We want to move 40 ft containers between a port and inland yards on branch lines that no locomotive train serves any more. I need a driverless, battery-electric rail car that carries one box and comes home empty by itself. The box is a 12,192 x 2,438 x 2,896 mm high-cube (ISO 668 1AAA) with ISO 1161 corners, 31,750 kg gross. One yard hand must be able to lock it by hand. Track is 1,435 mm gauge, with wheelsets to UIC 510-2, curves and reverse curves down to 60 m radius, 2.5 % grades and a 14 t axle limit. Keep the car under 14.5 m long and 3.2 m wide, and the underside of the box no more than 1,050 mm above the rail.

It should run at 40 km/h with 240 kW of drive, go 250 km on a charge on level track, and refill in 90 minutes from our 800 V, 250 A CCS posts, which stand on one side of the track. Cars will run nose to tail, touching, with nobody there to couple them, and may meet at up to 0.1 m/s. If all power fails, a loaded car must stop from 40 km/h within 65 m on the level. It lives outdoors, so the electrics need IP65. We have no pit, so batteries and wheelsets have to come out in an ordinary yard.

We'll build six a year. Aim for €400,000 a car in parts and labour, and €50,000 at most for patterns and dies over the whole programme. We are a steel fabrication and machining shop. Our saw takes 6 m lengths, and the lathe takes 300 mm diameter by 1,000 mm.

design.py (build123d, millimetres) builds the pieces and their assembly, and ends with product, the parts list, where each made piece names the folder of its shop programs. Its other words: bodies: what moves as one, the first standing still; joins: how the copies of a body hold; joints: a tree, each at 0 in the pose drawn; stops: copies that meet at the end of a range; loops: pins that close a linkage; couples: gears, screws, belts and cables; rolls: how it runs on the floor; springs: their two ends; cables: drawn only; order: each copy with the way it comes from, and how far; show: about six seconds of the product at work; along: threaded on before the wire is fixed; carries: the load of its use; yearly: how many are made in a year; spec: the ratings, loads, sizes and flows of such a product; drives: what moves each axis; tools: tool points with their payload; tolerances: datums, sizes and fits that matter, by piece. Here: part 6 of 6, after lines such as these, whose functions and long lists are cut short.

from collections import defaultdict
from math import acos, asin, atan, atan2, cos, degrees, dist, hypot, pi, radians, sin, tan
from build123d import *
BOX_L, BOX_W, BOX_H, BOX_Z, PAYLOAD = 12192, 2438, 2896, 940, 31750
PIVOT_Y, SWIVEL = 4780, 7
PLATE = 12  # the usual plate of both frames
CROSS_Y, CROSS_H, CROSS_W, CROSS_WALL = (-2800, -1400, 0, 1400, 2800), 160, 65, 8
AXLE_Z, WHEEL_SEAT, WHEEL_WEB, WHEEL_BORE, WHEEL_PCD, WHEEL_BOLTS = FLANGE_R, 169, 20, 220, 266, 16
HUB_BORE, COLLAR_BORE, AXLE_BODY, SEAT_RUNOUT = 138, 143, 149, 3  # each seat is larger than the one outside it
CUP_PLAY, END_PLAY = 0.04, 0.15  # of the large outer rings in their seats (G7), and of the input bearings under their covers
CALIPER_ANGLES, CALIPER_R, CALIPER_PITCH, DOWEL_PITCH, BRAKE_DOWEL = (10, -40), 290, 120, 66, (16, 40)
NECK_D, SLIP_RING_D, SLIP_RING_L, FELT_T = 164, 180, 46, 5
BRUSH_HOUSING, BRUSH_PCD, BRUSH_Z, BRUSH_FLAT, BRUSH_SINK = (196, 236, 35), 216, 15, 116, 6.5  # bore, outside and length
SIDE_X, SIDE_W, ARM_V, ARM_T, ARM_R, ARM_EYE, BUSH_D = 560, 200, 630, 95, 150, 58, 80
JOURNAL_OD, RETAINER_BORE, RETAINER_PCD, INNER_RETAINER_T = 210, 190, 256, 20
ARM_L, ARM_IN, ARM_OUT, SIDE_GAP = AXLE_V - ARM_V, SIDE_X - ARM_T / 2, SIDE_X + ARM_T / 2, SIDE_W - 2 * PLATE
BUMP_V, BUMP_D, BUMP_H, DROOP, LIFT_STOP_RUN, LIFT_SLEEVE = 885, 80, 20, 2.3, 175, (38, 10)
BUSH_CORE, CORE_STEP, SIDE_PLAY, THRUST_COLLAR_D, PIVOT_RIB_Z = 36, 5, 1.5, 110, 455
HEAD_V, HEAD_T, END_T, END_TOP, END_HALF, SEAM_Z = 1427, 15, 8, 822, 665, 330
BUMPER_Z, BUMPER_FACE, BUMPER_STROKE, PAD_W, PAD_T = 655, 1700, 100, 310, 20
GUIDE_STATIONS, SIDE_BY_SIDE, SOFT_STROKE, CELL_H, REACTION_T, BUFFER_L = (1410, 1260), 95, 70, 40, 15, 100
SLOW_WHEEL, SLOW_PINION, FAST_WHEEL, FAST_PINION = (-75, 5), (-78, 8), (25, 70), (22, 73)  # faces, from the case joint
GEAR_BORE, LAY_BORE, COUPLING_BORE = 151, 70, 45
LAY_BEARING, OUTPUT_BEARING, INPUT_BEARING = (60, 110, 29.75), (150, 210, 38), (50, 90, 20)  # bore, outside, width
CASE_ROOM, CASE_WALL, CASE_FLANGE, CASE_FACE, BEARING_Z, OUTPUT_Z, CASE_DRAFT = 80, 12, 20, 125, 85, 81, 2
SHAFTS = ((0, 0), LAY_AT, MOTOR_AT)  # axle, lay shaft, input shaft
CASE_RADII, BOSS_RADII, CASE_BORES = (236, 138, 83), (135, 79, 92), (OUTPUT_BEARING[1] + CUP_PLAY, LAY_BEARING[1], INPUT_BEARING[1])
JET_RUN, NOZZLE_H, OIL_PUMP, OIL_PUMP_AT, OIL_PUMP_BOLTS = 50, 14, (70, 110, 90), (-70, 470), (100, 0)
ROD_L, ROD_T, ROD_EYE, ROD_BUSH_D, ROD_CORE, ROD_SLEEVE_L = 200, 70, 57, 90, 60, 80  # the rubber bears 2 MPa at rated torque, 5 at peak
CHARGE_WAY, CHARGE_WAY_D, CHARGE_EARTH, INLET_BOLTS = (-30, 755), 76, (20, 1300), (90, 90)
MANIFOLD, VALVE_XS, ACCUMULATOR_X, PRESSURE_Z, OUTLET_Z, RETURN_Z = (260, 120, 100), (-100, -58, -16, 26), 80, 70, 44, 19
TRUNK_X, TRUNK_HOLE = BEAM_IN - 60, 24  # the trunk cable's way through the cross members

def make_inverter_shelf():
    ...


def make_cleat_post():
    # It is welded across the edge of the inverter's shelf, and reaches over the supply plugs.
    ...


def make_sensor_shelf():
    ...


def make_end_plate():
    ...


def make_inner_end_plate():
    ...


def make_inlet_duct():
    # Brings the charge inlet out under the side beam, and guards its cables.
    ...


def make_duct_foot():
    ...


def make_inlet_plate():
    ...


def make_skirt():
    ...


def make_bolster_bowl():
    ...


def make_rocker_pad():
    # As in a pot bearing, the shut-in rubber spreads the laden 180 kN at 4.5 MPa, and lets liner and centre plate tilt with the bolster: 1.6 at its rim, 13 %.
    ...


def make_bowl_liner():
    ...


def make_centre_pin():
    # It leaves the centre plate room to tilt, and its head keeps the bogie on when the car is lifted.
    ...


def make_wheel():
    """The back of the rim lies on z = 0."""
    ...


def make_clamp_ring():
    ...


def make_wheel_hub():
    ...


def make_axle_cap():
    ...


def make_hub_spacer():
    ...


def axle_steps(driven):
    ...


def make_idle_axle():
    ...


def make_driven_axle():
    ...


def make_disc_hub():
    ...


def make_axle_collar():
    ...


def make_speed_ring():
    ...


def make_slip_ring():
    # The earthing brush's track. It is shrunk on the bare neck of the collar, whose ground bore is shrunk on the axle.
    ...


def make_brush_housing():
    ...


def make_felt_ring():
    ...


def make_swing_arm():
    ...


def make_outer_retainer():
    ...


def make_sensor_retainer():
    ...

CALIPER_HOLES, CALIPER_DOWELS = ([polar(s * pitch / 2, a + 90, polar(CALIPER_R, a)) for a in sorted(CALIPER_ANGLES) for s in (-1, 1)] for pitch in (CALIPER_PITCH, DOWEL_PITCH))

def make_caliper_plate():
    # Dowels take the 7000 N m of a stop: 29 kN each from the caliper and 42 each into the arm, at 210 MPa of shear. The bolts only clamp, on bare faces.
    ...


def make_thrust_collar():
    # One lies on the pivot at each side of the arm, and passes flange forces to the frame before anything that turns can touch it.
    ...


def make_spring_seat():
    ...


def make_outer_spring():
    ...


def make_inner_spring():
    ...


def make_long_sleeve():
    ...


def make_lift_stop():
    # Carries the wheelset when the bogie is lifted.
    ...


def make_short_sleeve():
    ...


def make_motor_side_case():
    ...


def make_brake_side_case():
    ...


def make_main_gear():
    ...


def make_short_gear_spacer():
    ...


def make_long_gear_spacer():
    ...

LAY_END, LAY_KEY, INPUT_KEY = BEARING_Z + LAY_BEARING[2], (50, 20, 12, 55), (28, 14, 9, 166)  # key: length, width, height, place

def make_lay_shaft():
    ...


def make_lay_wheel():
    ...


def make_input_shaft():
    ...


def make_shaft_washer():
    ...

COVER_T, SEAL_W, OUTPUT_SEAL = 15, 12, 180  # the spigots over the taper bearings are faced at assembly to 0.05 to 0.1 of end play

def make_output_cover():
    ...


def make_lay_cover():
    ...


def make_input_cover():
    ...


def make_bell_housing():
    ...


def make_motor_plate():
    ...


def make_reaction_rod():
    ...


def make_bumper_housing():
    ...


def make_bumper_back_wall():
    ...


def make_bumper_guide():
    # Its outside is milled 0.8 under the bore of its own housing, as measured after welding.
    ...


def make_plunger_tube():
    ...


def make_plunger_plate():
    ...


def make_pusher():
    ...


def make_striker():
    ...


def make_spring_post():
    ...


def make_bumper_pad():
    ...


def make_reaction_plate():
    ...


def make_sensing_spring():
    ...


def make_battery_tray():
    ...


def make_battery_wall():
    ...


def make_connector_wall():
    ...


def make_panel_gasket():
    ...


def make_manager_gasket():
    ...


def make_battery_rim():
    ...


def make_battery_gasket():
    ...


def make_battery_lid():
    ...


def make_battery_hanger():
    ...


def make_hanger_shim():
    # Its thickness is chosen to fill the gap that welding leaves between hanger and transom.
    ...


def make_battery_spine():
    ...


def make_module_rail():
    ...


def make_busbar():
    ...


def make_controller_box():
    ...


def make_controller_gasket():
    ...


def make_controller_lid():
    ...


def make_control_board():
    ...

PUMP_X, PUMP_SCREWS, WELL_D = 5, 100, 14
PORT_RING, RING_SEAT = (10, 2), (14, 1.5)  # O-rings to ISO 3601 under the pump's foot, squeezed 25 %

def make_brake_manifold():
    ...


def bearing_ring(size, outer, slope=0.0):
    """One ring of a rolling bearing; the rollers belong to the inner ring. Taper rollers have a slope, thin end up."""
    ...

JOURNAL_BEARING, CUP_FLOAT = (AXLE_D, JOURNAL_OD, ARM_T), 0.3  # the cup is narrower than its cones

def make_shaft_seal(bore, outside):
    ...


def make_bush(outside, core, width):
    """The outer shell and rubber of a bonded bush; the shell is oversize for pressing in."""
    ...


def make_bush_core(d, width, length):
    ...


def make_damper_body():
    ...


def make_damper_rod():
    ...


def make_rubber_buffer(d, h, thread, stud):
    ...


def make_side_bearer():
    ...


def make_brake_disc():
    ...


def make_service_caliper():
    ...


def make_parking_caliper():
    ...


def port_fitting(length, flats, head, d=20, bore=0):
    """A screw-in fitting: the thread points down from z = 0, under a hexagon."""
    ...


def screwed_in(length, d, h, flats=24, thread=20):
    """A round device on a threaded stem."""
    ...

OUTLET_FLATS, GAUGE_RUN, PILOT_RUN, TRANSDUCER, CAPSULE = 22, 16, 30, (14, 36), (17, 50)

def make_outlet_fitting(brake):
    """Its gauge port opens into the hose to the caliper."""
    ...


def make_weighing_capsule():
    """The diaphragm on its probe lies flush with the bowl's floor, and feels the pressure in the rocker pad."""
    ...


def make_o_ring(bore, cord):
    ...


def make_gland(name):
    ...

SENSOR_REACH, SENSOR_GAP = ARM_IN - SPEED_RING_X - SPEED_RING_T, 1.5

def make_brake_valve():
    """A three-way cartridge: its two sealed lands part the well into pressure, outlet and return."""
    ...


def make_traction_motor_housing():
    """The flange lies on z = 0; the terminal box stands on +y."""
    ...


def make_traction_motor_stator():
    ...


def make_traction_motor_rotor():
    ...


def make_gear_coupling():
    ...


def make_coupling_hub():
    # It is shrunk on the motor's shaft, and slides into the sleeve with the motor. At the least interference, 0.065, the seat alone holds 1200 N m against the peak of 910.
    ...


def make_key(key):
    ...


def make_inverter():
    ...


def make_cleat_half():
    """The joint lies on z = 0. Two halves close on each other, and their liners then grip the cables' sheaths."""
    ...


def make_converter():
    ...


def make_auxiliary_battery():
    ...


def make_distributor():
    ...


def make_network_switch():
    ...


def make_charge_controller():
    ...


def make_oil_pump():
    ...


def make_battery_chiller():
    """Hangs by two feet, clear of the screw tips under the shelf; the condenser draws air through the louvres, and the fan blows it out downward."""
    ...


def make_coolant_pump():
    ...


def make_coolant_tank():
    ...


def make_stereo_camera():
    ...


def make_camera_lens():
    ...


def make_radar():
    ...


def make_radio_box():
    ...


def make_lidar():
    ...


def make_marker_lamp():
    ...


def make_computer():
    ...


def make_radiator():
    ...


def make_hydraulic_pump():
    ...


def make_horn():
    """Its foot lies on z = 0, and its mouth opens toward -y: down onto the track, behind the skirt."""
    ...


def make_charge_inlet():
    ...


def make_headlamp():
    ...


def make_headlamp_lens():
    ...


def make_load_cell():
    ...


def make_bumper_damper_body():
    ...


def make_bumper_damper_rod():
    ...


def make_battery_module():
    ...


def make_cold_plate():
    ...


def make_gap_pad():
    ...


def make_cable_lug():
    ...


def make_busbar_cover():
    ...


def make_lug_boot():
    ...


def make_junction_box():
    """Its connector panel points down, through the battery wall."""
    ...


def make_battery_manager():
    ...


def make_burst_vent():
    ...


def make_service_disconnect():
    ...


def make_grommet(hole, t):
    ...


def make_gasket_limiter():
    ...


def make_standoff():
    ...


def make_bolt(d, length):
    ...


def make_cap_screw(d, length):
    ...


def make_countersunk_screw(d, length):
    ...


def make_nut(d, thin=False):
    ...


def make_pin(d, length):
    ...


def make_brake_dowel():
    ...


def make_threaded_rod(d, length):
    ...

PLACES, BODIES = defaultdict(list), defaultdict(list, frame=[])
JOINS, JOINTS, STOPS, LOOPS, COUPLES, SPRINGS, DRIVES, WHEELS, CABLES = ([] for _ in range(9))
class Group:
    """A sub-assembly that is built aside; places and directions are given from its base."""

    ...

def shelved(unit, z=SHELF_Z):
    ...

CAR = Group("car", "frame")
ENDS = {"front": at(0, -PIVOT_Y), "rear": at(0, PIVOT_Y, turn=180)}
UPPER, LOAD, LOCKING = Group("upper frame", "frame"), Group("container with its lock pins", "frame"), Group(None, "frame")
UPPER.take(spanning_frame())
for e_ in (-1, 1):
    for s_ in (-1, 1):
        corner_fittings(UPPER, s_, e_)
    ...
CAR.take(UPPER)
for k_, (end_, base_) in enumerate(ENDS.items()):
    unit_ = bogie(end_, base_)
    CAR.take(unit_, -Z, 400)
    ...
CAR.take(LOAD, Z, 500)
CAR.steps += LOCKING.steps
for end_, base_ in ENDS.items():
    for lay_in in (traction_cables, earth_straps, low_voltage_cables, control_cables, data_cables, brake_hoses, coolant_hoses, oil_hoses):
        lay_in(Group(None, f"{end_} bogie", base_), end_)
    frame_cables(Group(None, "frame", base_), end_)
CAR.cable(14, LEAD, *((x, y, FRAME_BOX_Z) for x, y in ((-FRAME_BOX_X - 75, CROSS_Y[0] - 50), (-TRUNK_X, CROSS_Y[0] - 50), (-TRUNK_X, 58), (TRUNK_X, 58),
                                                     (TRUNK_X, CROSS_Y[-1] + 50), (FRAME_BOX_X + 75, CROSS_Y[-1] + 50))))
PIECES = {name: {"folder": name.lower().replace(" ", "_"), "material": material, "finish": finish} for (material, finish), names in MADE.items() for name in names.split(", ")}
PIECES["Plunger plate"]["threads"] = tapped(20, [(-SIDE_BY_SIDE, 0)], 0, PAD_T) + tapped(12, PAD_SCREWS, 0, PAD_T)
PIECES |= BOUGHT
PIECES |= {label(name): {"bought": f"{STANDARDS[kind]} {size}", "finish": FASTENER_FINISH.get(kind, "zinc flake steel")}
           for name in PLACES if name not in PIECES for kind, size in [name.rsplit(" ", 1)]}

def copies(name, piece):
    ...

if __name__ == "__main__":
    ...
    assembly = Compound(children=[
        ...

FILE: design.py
        *copies("Inverter shelf", make_inverter_shelf()),  # Inverter shelf
        *copies("Cleat post", make_cleat_post()),  # Cleat post
        *copies("Cleat half", make_cleat_half()),  # Cleat half
        *copies("Bumper housing", make_bumper_housing()),  # Bumper housing
        *copies("Bumper back wall", make_bumper_back_wall()),  # Bumper back wall
        *copies("Sensor shelf", make_sensor_shelf()),  # Sensor shelf
        *copies("Bolster bowl", make_bolster_bowl()),  # Bolster bowl
        *copies("Bowl liner", make_bowl_liner()),  # Bowl liner
        *copies("Rocker pad", make_rocker_pad()),  # Rocker pad
        *copies("Weighing capsule", make_weighing_capsule()),  # Weighing capsule
        *copies("Web grommet", make_grommet(TRUNK_HOLE, PLATE)),  # Web grommet
        *copies("Horn", make_horn()),  # Horn
        *copies("Side bearer", make_side_bearer()),  # Side bearer
        *copies("Load cell", make_load_cell()),  # Load cell
        *copies("Reaction plate", make_reaction_plate()),  # Reaction plate
        *copies("Shock buffer", make_rubber_buffer(100, BUFFER_L, 16, 35)),  # Shock buffer
        *copies("Bumper damper body", make_bumper_damper_body()),  # Bumper damper body
        *copies("Bumper damper rod", make_bumper_damper_rod()),  # Bumper damper rod
        *copies("Bumper guide", make_bumper_guide()),  # Bumper guide
        *copies("Sensing spring", make_sensing_spring()),  # Sensing spring
        *copies("Plunger plate", make_plunger_plate()),  # Plunger plate
        *copies("Pusher", make_pusher()),  # Pusher
        *copies("Striker", make_striker()),  # Striker
        *copies("Spring post", make_spring_post()),  # Spring post
        *copies("Plunger tube", make_plunger_tube()),  # Plunger tube
        *copies("Radiator with fan", make_radiator()),  # Radiator with fan
        *copies("Bump stop", make_rubber_buffer(BUMP_D, BUMP_H, 10, 14)),  # Bump stop
        *copies("Cable lug", make_cable_lug()),  # Cable lug
        *copies("Idle axle", make_idle_axle()),  # Idle axle
        *copies("Disc hub", make_disc_hub()),  # Disc hub
        *copies("Brake disc", make_brake_disc()),  # Brake disc
        *copies("Axle collar", make_axle_collar()),  # Axle collar
        *copies("Speed ring", make_speed_ring()),  # Speed ring
        *copies("Swing arm", make_swing_arm()),  # Swing arm
        *copies("Thrust collar", make_thrust_collar()),  # Thrust collar
        *copies("Pivot bush core", make_bush_core(BUSH_CORE, ARM_T, SIDE_GAP)),  # Pivot bush core
        *copies("Pivot bush", make_bush(BUSH_D, BUSH_CORE, ARM_T)),  # Pivot bush
        *copies("Axle bearing inner", bearing_ring(JOURNAL_BEARING, False)),  # Axle bearing inner
        *copies("Axle bearing outer", bearing_ring(JOURNAL_BEARING, True)),  # Axle bearing outer
        *copies("Caliper plate", make_caliper_plate()),  # Caliper plate
        *copies("Short sleeve", make_short_sleeve()),  # Short sleeve
        *copies("Damper body", make_damper_body()),  # Damper body
        *copies("Damper rod", make_damper_rod()),  # Damper rod
        *copies("Outer retainer", make_outer_retainer()),  # Outer retainer
        *copies("Service caliper", make_service_caliper()),  # Service caliper
        *copies("Parking caliper", make_parking_caliper()),  # Parking caliper
        *copies("Hub spacer", make_hub_spacer()),  # Hub spacer
        *copies("Wheel hub", make_wheel_hub()),  # Wheel hub
        *copies("Axle cap", make_axle_cap()),  # Axle cap
        *copies("Spring seat", make_spring_seat()),  # Spring seat
        *copies("Inner spring", make_inner_spring()),  # Inner spring
        *copies("Outer spring", make_outer_spring()),  # Outer spring
        *copies("Long sleeve", make_long_sleeve()),  # Long sleeve
        *copies("Sensor retainer", make_sensor_retainer()),  # Sensor retainer
        *copies("Wheel speed sensor", screwed_in(SENSOR_REACH - SENSOR_GAP, 20, 40)),  # Wheel speed sensor
        *copies("Earthing brush", screwed_in(BRUSH_FLAT - SLIP_RING_D / 2, 21, 60, 22)),  # Earthing brush
        *copies("Slip ring", make_slip_ring()),  # Slip ring
        *copies("Brush housing", make_brush_housing()),  # Brush housing
        *copies("Felt ring", make_felt_ring()),  # Felt ring
        *copies("Brake dowel", make_brake_dowel()),  # Brake dowel
        *copies("Lift stop", make_lift_stop()),  # Lift stop
        *copies("Wheel", make_wheel()),  # Wheel
        *copies("Clamp ring", make_clamp_ring()),  # Clamp ring
        *copies("Driven axle", make_driven_axle()),  # Driven axle
        *copies("Main gear", make_main_gear()),  # Main gear
        *copies("Short gear spacer", make_short_gear_spacer()),  # Short gear spacer
        *copies("Long gear spacer", make_long_gear_spacer()),  # Long gear spacer
        *copies("Lay shaft", make_lay_shaft()),  # Lay shaft
        *copies("Lay key", make_key(LAY_KEY)),  # Lay key
        *copies("Lay wheel", make_lay_wheel()),  # Lay wheel
        *copies("Input shaft", make_input_shaft()),  # Input shaft
        *copies("Brake side case", make_brake_side_case()),  # Brake side case
        *copies("Motor side case", make_motor_side_case()),  # Motor side case
        *copies("Output bearing inner", bearing_ring(OUTPUT_BEARING, False, 0.3)),  # Output bearing inner
        *copies("Output bearing outer", bearing_ring(OUTPUT_BEARING, True, 0.3)),  # Output bearing outer
        *copies("Lay bearing inner", bearing_ring(LAY_BEARING, False, 0.3)),  # Lay bearing inner
        *copies("Lay bearing outer", bearing_ring(LAY_BEARING, True, 0.3)),  # Lay bearing outer
        *copies("Input bearing inner", bearing_ring(INPUT_BEARING, False)),  # Input bearing inner
        *copies("Input bearing outer", bearing_ring(INPUT_BEARING, True)),  # Input bearing outer
        *copies("Output cover", make_output_cover()),  # Output cover
        *copies("Output seal", make_shaft_seal(OUTPUT_BEARING[0], OUTPUT_SEAL)),  # Output seal
        *copies("Lay cover", make_lay_cover()),  # Lay cover
        *copies("Thrust bearing inner", bearing_ring(INPUT_BEARING, False)),  # Thrust bearing inner
        *copies("Thrust bearing outer", bearing_ring(INPUT_BEARING, True)),  # Thrust bearing outer
        *copies("Shaft washer", make_shaft_washer()),  # Shaft washer
        *copies("Input cover", make_input_cover()),  # Input cover
        *copies("Drain plug", port_fitting(14, 27, 10)),  # Drain plug
        *copies("Sight glass", screwed_in(14, 20, 3, 27)),  # Sight glass
        *copies("Filler breather", screwed_in(14, 28, 20, 27)),  # Filler breather
        *copies("Oil strainer", port_fitting(14, 27, NOZZLE_H, bore=10)),  # Oil strainer
        *copies("Oil nozzle", port_fitting(8, 17, NOZZLE_H, 12, 1.5)),  # Oil nozzle
        *copies("Oil pump", make_oil_pump()),  # Oil pump
        *copies("Bell housing", make_bell_housing()),  # Bell housing
        *copies("Motor plate", make_motor_plate()),  # Motor plate
        *copies("Input seal", make_shaft_seal(50, 72)),  # Input seal
        *copies("Input key", make_key(INPUT_KEY)),  # Input key
        *copies("Gear coupling", make_gear_coupling()),  # Gear coupling
        *copies("Coupling hub", make_coupling_hub()),  # Coupling hub
        *copies("Traction motor housing", make_traction_motor_housing()),  # Traction motor housing
        *copies("Traction motor stator", make_traction_motor_stator()),  # Traction motor stator
        *copies("Traction motor rotor", make_traction_motor_rotor()),  # Traction motor rotor
        *copies("Reaction rod", make_reaction_rod()),  # Reaction rod
        *copies("Rod bush core", make_bush_core(ROD_CORE, ROD_T, ROD_SLEEVE_L)),  # Rod bush core
        *copies("Rod bush", make_bush(ROD_BUSH_D, ROD_CORE, ROD_T)),  # Rod bush
        *copies("Battery tray", make_battery_tray()),  # Battery tray
        *copies("Battery spine", make_battery_spine()),  # Battery spine
        *copies("Module rail", make_module_rail()),  # Module rail
        *copies("Battery wall", make_battery_wall()),  # Battery wall
        *copies("Connector wall", make_connector_wall()),  # Connector wall
        *copies("Battery rim", make_battery_rim()),  # Battery rim
        *copies("Battery hanger", make_battery_hanger()),  # Battery hanger
        *copies("Coolant fitting", port_fitting(18, 27, 18, bore=15)),  # Coolant fitting
        *copies("Service disconnect", make_service_disconnect()),  # Service disconnect
        *copies("Pressure vent", screwed_in(16, 44, 12)),  # Pressure vent
        *copies("Cold plate", make_cold_plate()),  # Cold plate
        *copies("Gap pad", make_gap_pad()),  # Gap pad
        *copies("Burst vent", make_burst_vent()),  # Burst vent
        *copies("Panel gasket", make_panel_gasket()),  # Panel gasket
        *copies("Manager gasket", make_manager_gasket()),  # Manager gasket
        *copies("Battery module", make_battery_module()),  # Battery module
        *copies("Busbar", make_busbar()),  # Busbar
        *copies("Busbar cover", make_busbar_cover()),  # Busbar cover
        *copies("Lug boot", make_lug_boot()),  # Lug boot
        *copies("Junction box", make_junction_box()),  # Junction box
        *copies("Battery manager", make_battery_manager()),  # Battery manager
        *copies("Battery gasket", make_battery_gasket()),  # Battery gasket
        *copies("Gasket limiter", make_gasket_limiter()),  # Gasket limiter

        *copies("Battery lid", make_battery_lid()),  # Battery lid
        *copies("Hanger shim", make_hanger_shim()),  # Hanger shim
        *copies("Controller box", make_controller_box()),  # Controller box
        *copies("Standoff M3x10", make_standoff()),  # Standoff M3x10
        *copies("Control board", make_control_board()),  # Control board
        *copies("Vehicle computer", make_computer()),  # Vehicle computer
        *copies("Cable gland", make_gland("Cable gland")),  # Cable gland
        *copies("Two-way cable gland", make_gland("Two-way cable gland")),  # Two-way cable gland
        *copies("Four-way cable gland", make_gland("Four-way cable gland")),  # Four-way cable gland
        *copies("Controller gasket", make_controller_gasket()),  # Controller gasket
        *copies("Controller lid", make_controller_lid()),  # Controller lid
        *copies("Brake manifold", make_brake_manifold()),  # Brake manifold
        *copies("Gallery plug", port_fitting(12, 27, 8)),  # Gallery plug
        *copies("Brake valve", make_brake_valve()),  # Brake valve
        *copies("Accumulator", screwed_in(12, 60, 110)),  # Accumulator
        *copies("Hose fitting", make_outlet_fitting("service")),  # Hose fitting
        *copies("Variable load valve", make_outlet_fitting("parking")),  # Variable load valve
        *copies("Pressure transducer", screwed_in(6, *TRANSDUCER, 16, 10)),  # Pressure transducer
        *copies("Pump O-ring", make_o_ring(*PORT_RING)),  # Pump O-ring
        *copies("Hydraulic pump", make_hydraulic_pump()),  # Hydraulic pump
        *copies("Converter", make_converter()),  # Converter
        *copies("Auxiliary battery", make_auxiliary_battery()),  # Auxiliary battery
        *copies("Distributor", make_distributor()),  # Distributor
        *copies("Network switch", make_network_switch()),  # Network switch
        *copies("Charge controller", make_charge_controller()),  # Charge controller
        *copies("Battery chiller", make_battery_chiller()),  # Battery chiller
        *copies("Inverter", make_inverter()),  # Inverter
        *copies("Coolant pump", make_coolant_pump()),  # Coolant pump
        *copies("Coolant tank", make_coolant_tank()),  # Coolant tank
        *copies("Lidar", make_lidar()),  # Lidar
        *copies("Camera lens", make_camera_lens()),  # Camera lens
        *copies("Stereo camera", make_stereo_camera()),  # Stereo camera
        *copies("Radar", make_radar()),  # Radar
        *copies("Radio box", make_radio_box()),  # Radio box
        *copies("Marker lamp", make_marker_lamp()),  # Marker lamp
        *copies("End plate", make_end_plate()),  # End plate
        *copies("Skirt", make_skirt()),  # Skirt
        *copies("Inner end plate", make_inner_end_plate()),  # Inner end plate
        *copies("Headlamp", make_headlamp()),  # Headlamp
        *copies("Headlamp lens", make_headlamp_lens()),  # Headlamp lens
        *copies("Charge inlet", make_charge_inlet()),  # Charge inlet
        *copies("Inlet duct", make_inlet_duct()),  # Inlet duct
        *copies("Duct foot", make_duct_foot()),  # Duct foot
        *copies("Inlet plate", make_inlet_plate()),  # Inlet plate
        *copies("Charge grommet", make_grommet(CHARGE_WAY_D, HEAD_T)),  # Charge grommet
        *copies("Bumper pad", make_bumper_pad()),  # Bumper pad
        *copies("Centre pin", make_centre_pin()),  # Centre pin
        *copies("Bolt M10x30", make_bolt(10, 30)),  # Bolt M10x30, thread lock
        *copies("Bolt M12x20", make_bolt(12, 20)),  # Bolt M12x20, thread lock
        *copies("Bolt M12x25", make_bolt(12, 25)),  # Bolt M12x25, thread lock
        *copies("Bolt M12x30", make_bolt(12, 30)),  # Bolt M12x30
        *copies("Bolt M12x35", make_bolt(12, 35)),  # Bolt M12x35, thread lock
        *copies("Bolt M12x40", make_bolt(12, 40)),  # Bolt M12x40, thread lock
        *copies("Bolt M12x45", make_bolt(12, 45)),  # Bolt M12x45, thread lock
        *copies("Bolt M16x130", make_bolt(16, 130)),  # Bolt M16x130, thread lock
        *copies("Bolt M16x220", make_bolt(16, 220)),  # Bolt M16x220
        *copies("Bolt M16x40", make_bolt(16, 40)),  # Bolt M16x40, thread lock
        *copies("Bolt M16x45", make_bolt(16, 45)),  # Bolt M16x45, thread lock
        *copies("Bolt M16x55", make_bolt(16, 55)),  # Bolt M16x55
        *copies("Bolt M16x70", make_bolt(16, 70)),  # Bolt M16x70, thread lock
        *copies("Bolt M24x110", make_bolt(24, 110)),  # Bolt M24x110, thread lock
        *copies("Bolt M24x130", make_bolt(24, 130)),  # Bolt M24x130
        *copies("Bolt M24x150", make_bolt(24, 150)),  # Bolt M24x150
        *copies("Bolt M24x230", make_bolt(24, 230)),  # Bolt M24x230
        *copies("Countersunk screw M12x20", make_countersunk_screw(12, 20)),  # Countersunk screw M12x20, thread lock
        *copies("Countersunk screw M12x35", make_countersunk_screw(12, 35)),  # Countersunk screw M12x35, thread lock
        *copies("Dowel 12x40", make_pin(12, 40)),  # Dowel 12x40
        *copies("Lock nut M12", make_nut(12)),  # Lock nut M12
        *copies("Lock nut M16", make_nut(16)),  # Lock nut M16
        *copies("Lock nut M20", make_nut(20)),  # Lock nut M20
        *copies("Lock nut M24", make_nut(24)),  # Lock nut M24
        *copies("Lock nut M6", make_nut(6)),  # Lock nut M6
        *copies("Screw M10x30", make_cap_screw(10, 30)),  # Screw M10x30, thread lock
        *copies("Screw M10x40", make_cap_screw(10, 40)),  # Screw M10x40, thread lock
        *copies("Screw M12x25", make_cap_screw(12, 25)),  # Screw M12x25, thread lock
        *copies("Screw M12x30", make_cap_screw(12, 30)),  # Screw M12x30, thread lock
        *copies("Screw M12x40", make_cap_screw(12, 40)),  # Screw M12x40, thread lock
        *copies("Screw M3x6", make_cap_screw(3, 6)),  # Screw M3x6, nylon patch
        *copies("Screw M4x12", make_cap_screw(4, 12)),  # Screw M4x12, nylon patch
        *copies("Screw M5x10", make_cap_screw(5, 10)),  # Screw M5x10, nylon patch
        *copies("Screw M6x12", make_cap_screw(6, 12)),  # Screw M6x12, nylon patch
        *copies("Screw M6x16", make_cap_screw(6, 16)),  # Screw M6x16, nylon patch
        *copies("Screw M6x20", make_cap_screw(6, 20)),  # Screw M6x20, nylon patch
        *copies("Screw M6x25", make_cap_screw(6, 25)),  # Screw M6x25, nylon patch
        *copies("Screw M6x35", make_cap_screw(6, 35)),  # Screw M6x35, nylon patch
        *copies("Screw M6x40", make_cap_screw(6, 40)),  # Screw M6x40, nylon patch
        *copies("Screw M6x50", make_cap_screw(6, 50)),  # Screw M6x50, nylon patch
        *copies("Screw M8x110", make_cap_screw(8, 110)),  # Screw M8x110, thread lock
        *copies("Screw M8x16", make_cap_screw(8, 16)),  # Screw M8x16, thread lock
        *copies("Screw M8x20", make_cap_screw(8, 20)),  # Screw M8x20, thread lock
        *copies("Screw M8x25", make_cap_screw(8, 25)),  # Screw M8x25, thread lock
        *copies("Stop rod M20x595", make_threaded_rod(20, 595)),  # Stop rod M20x595, thread lock
        *copies("Thin nut M20x1.5", make_nut(20, thin=True)),  # Thin nut M20x1.5, thread lock
        *copies("Thin nut M24", make_nut(24, thin=True)),  # Thin nut M24, thread lock
    ])

SHRUNK_SEATS = [("Wheel hub", "JS6", [(40, HUB_BORE)]), *((hub, "JS6", [(40, COLLAR_BORE)]) for hub in ("Disc hub", "Axle collar")),
                ("Main gear", "JS6", [(sum(SLOW_WHEEL) / 2, GEAR_BORE)]), ("Lay wheel", "JS6", [(sum(FAST_WHEEL) / 2, LAY_BORE)]),
                *((f"{kind} axle", "js5", [((a + b) / 2, d) for d, a, b in axle_steps(kind == "Driven") if d != AXLE_BODY]) for kind in ("Idle", "Driven"))]
BRAKE_UNIT = Group(None, "front bogie", ENDS["front"] * shelved("Brake manifold"))
product = {
    "name": "Autonomous battery-electric container rail vehicle",
    "yearly": 6,
    "pieces": PIECES,
    "bodies": dict(BODIES),
    "joins": JOINS,
    "joints": JOINTS,
    "stops": STOPS,
    "loops": LOOPS,
    "couples": COUPLES,
    "springs": SPRINGS,
    "cables": CABLES,
    "drives": DRIVES,
    "rolls": {"along": [0, -1, 0], "wheels": WHEELS},
    # The middle of the container's underside; the load itself goes into the lock seats
    "tools": [{"on": f"Cross member-{CROSS_Y.index(0) + 1}", "at": [0, 0, BOX_Z], "payload_kg": PAYLOAD}],
    "order": CAR.steps,
    "show": [
        {"move": {"roll": 3000}, "seconds": 2.5},
        {"move": {"front swivel": SWIVEL, "rear swivel": -SWIVEL, "roll": 4500}, "seconds": 1.5},
        {"move": {"front swivel": 0, "rear swivel": 0, "roll": 5500}, "seconds": 1.2},
        {"move": {"front bumper": BUMPER_STROKE}, "seconds": 0.6},
        {"move": {"front bumper": 0}, "seconds": 0.6},
    ],
    "carries": [{"on": [f"Lock seat-{k}" for k in range(1, 5)], "newtons": round(PAYLOAD * 9.81)}],
    "tolerances": {
        "Swing arm": {"general": "ISO 2768-mK", "features": [{"at": [0, 0, ARM_T / 2], "d": JOURNAL_OD + CUP_PLAY, "size": "JS7", "ra": 1.6}]},
        **{f"{half} side case": {"features": [{"at": [*p, s * (BEARING_Z + 10)], "d": bore, "size": "H7" if bore % 1 == 0 else "JS7", "position": 0.06, "ra": 1.6} for p, bore in zip(SHAFTS, CASE_BORES)]}
           for half, s in (("Motor", 1), ("Brake", -1))},
        **{piece: {"features": [{"at": [0, 0, z], "d": d, "size": size, "ra": 0.8} for z, d in seats]} for piece, size, seats in SHRUNK_SEATS},
        "Wheel": {"features": [{"at": [0, 0, WHEEL_SEAT + WHEEL_WEB / 2], "d": WHEEL_BORE, "size": "H7", "ra": 1.6}]},
        "Caliper plate": {"features": [{"at": [*p, INNER_RETAINER_T / 2], "d": BRAKE_DOWEL[0], "size": "H7", "position": 0.1} for p in CALIPER_DOWELS]},
        "together": [["Motor side case", "Brake side case"], ["Swing arm", "Caliper plate"]],
    },
    "spec": {
        "grams": 13_500_000,
        "size": [2 * (PIVOT_Y + BUMPER_FACE), None, BOX_Z + BOX_H],
        "volts": 708, "watts": 240000, "ip": 65,
        "flows": [{"of": "hydraulic oil", "bar": 140, "bore": 4,  # 2 l/min from the pump, past the valves' necks, to the accumulator
                   "in": BRAKE_UNIT.point(PUMP_X, MANIFOLD[1] / 2 - 2, PRESSURE_Z), "out": BRAKE_UNIT.point(ACCUMULATOR_X, 0, MANIFOLD[2] - 16)}],
        "loads": [{"joint": f"{end} bumper", "newtons": 60000} for end in ENDS],
    },
}
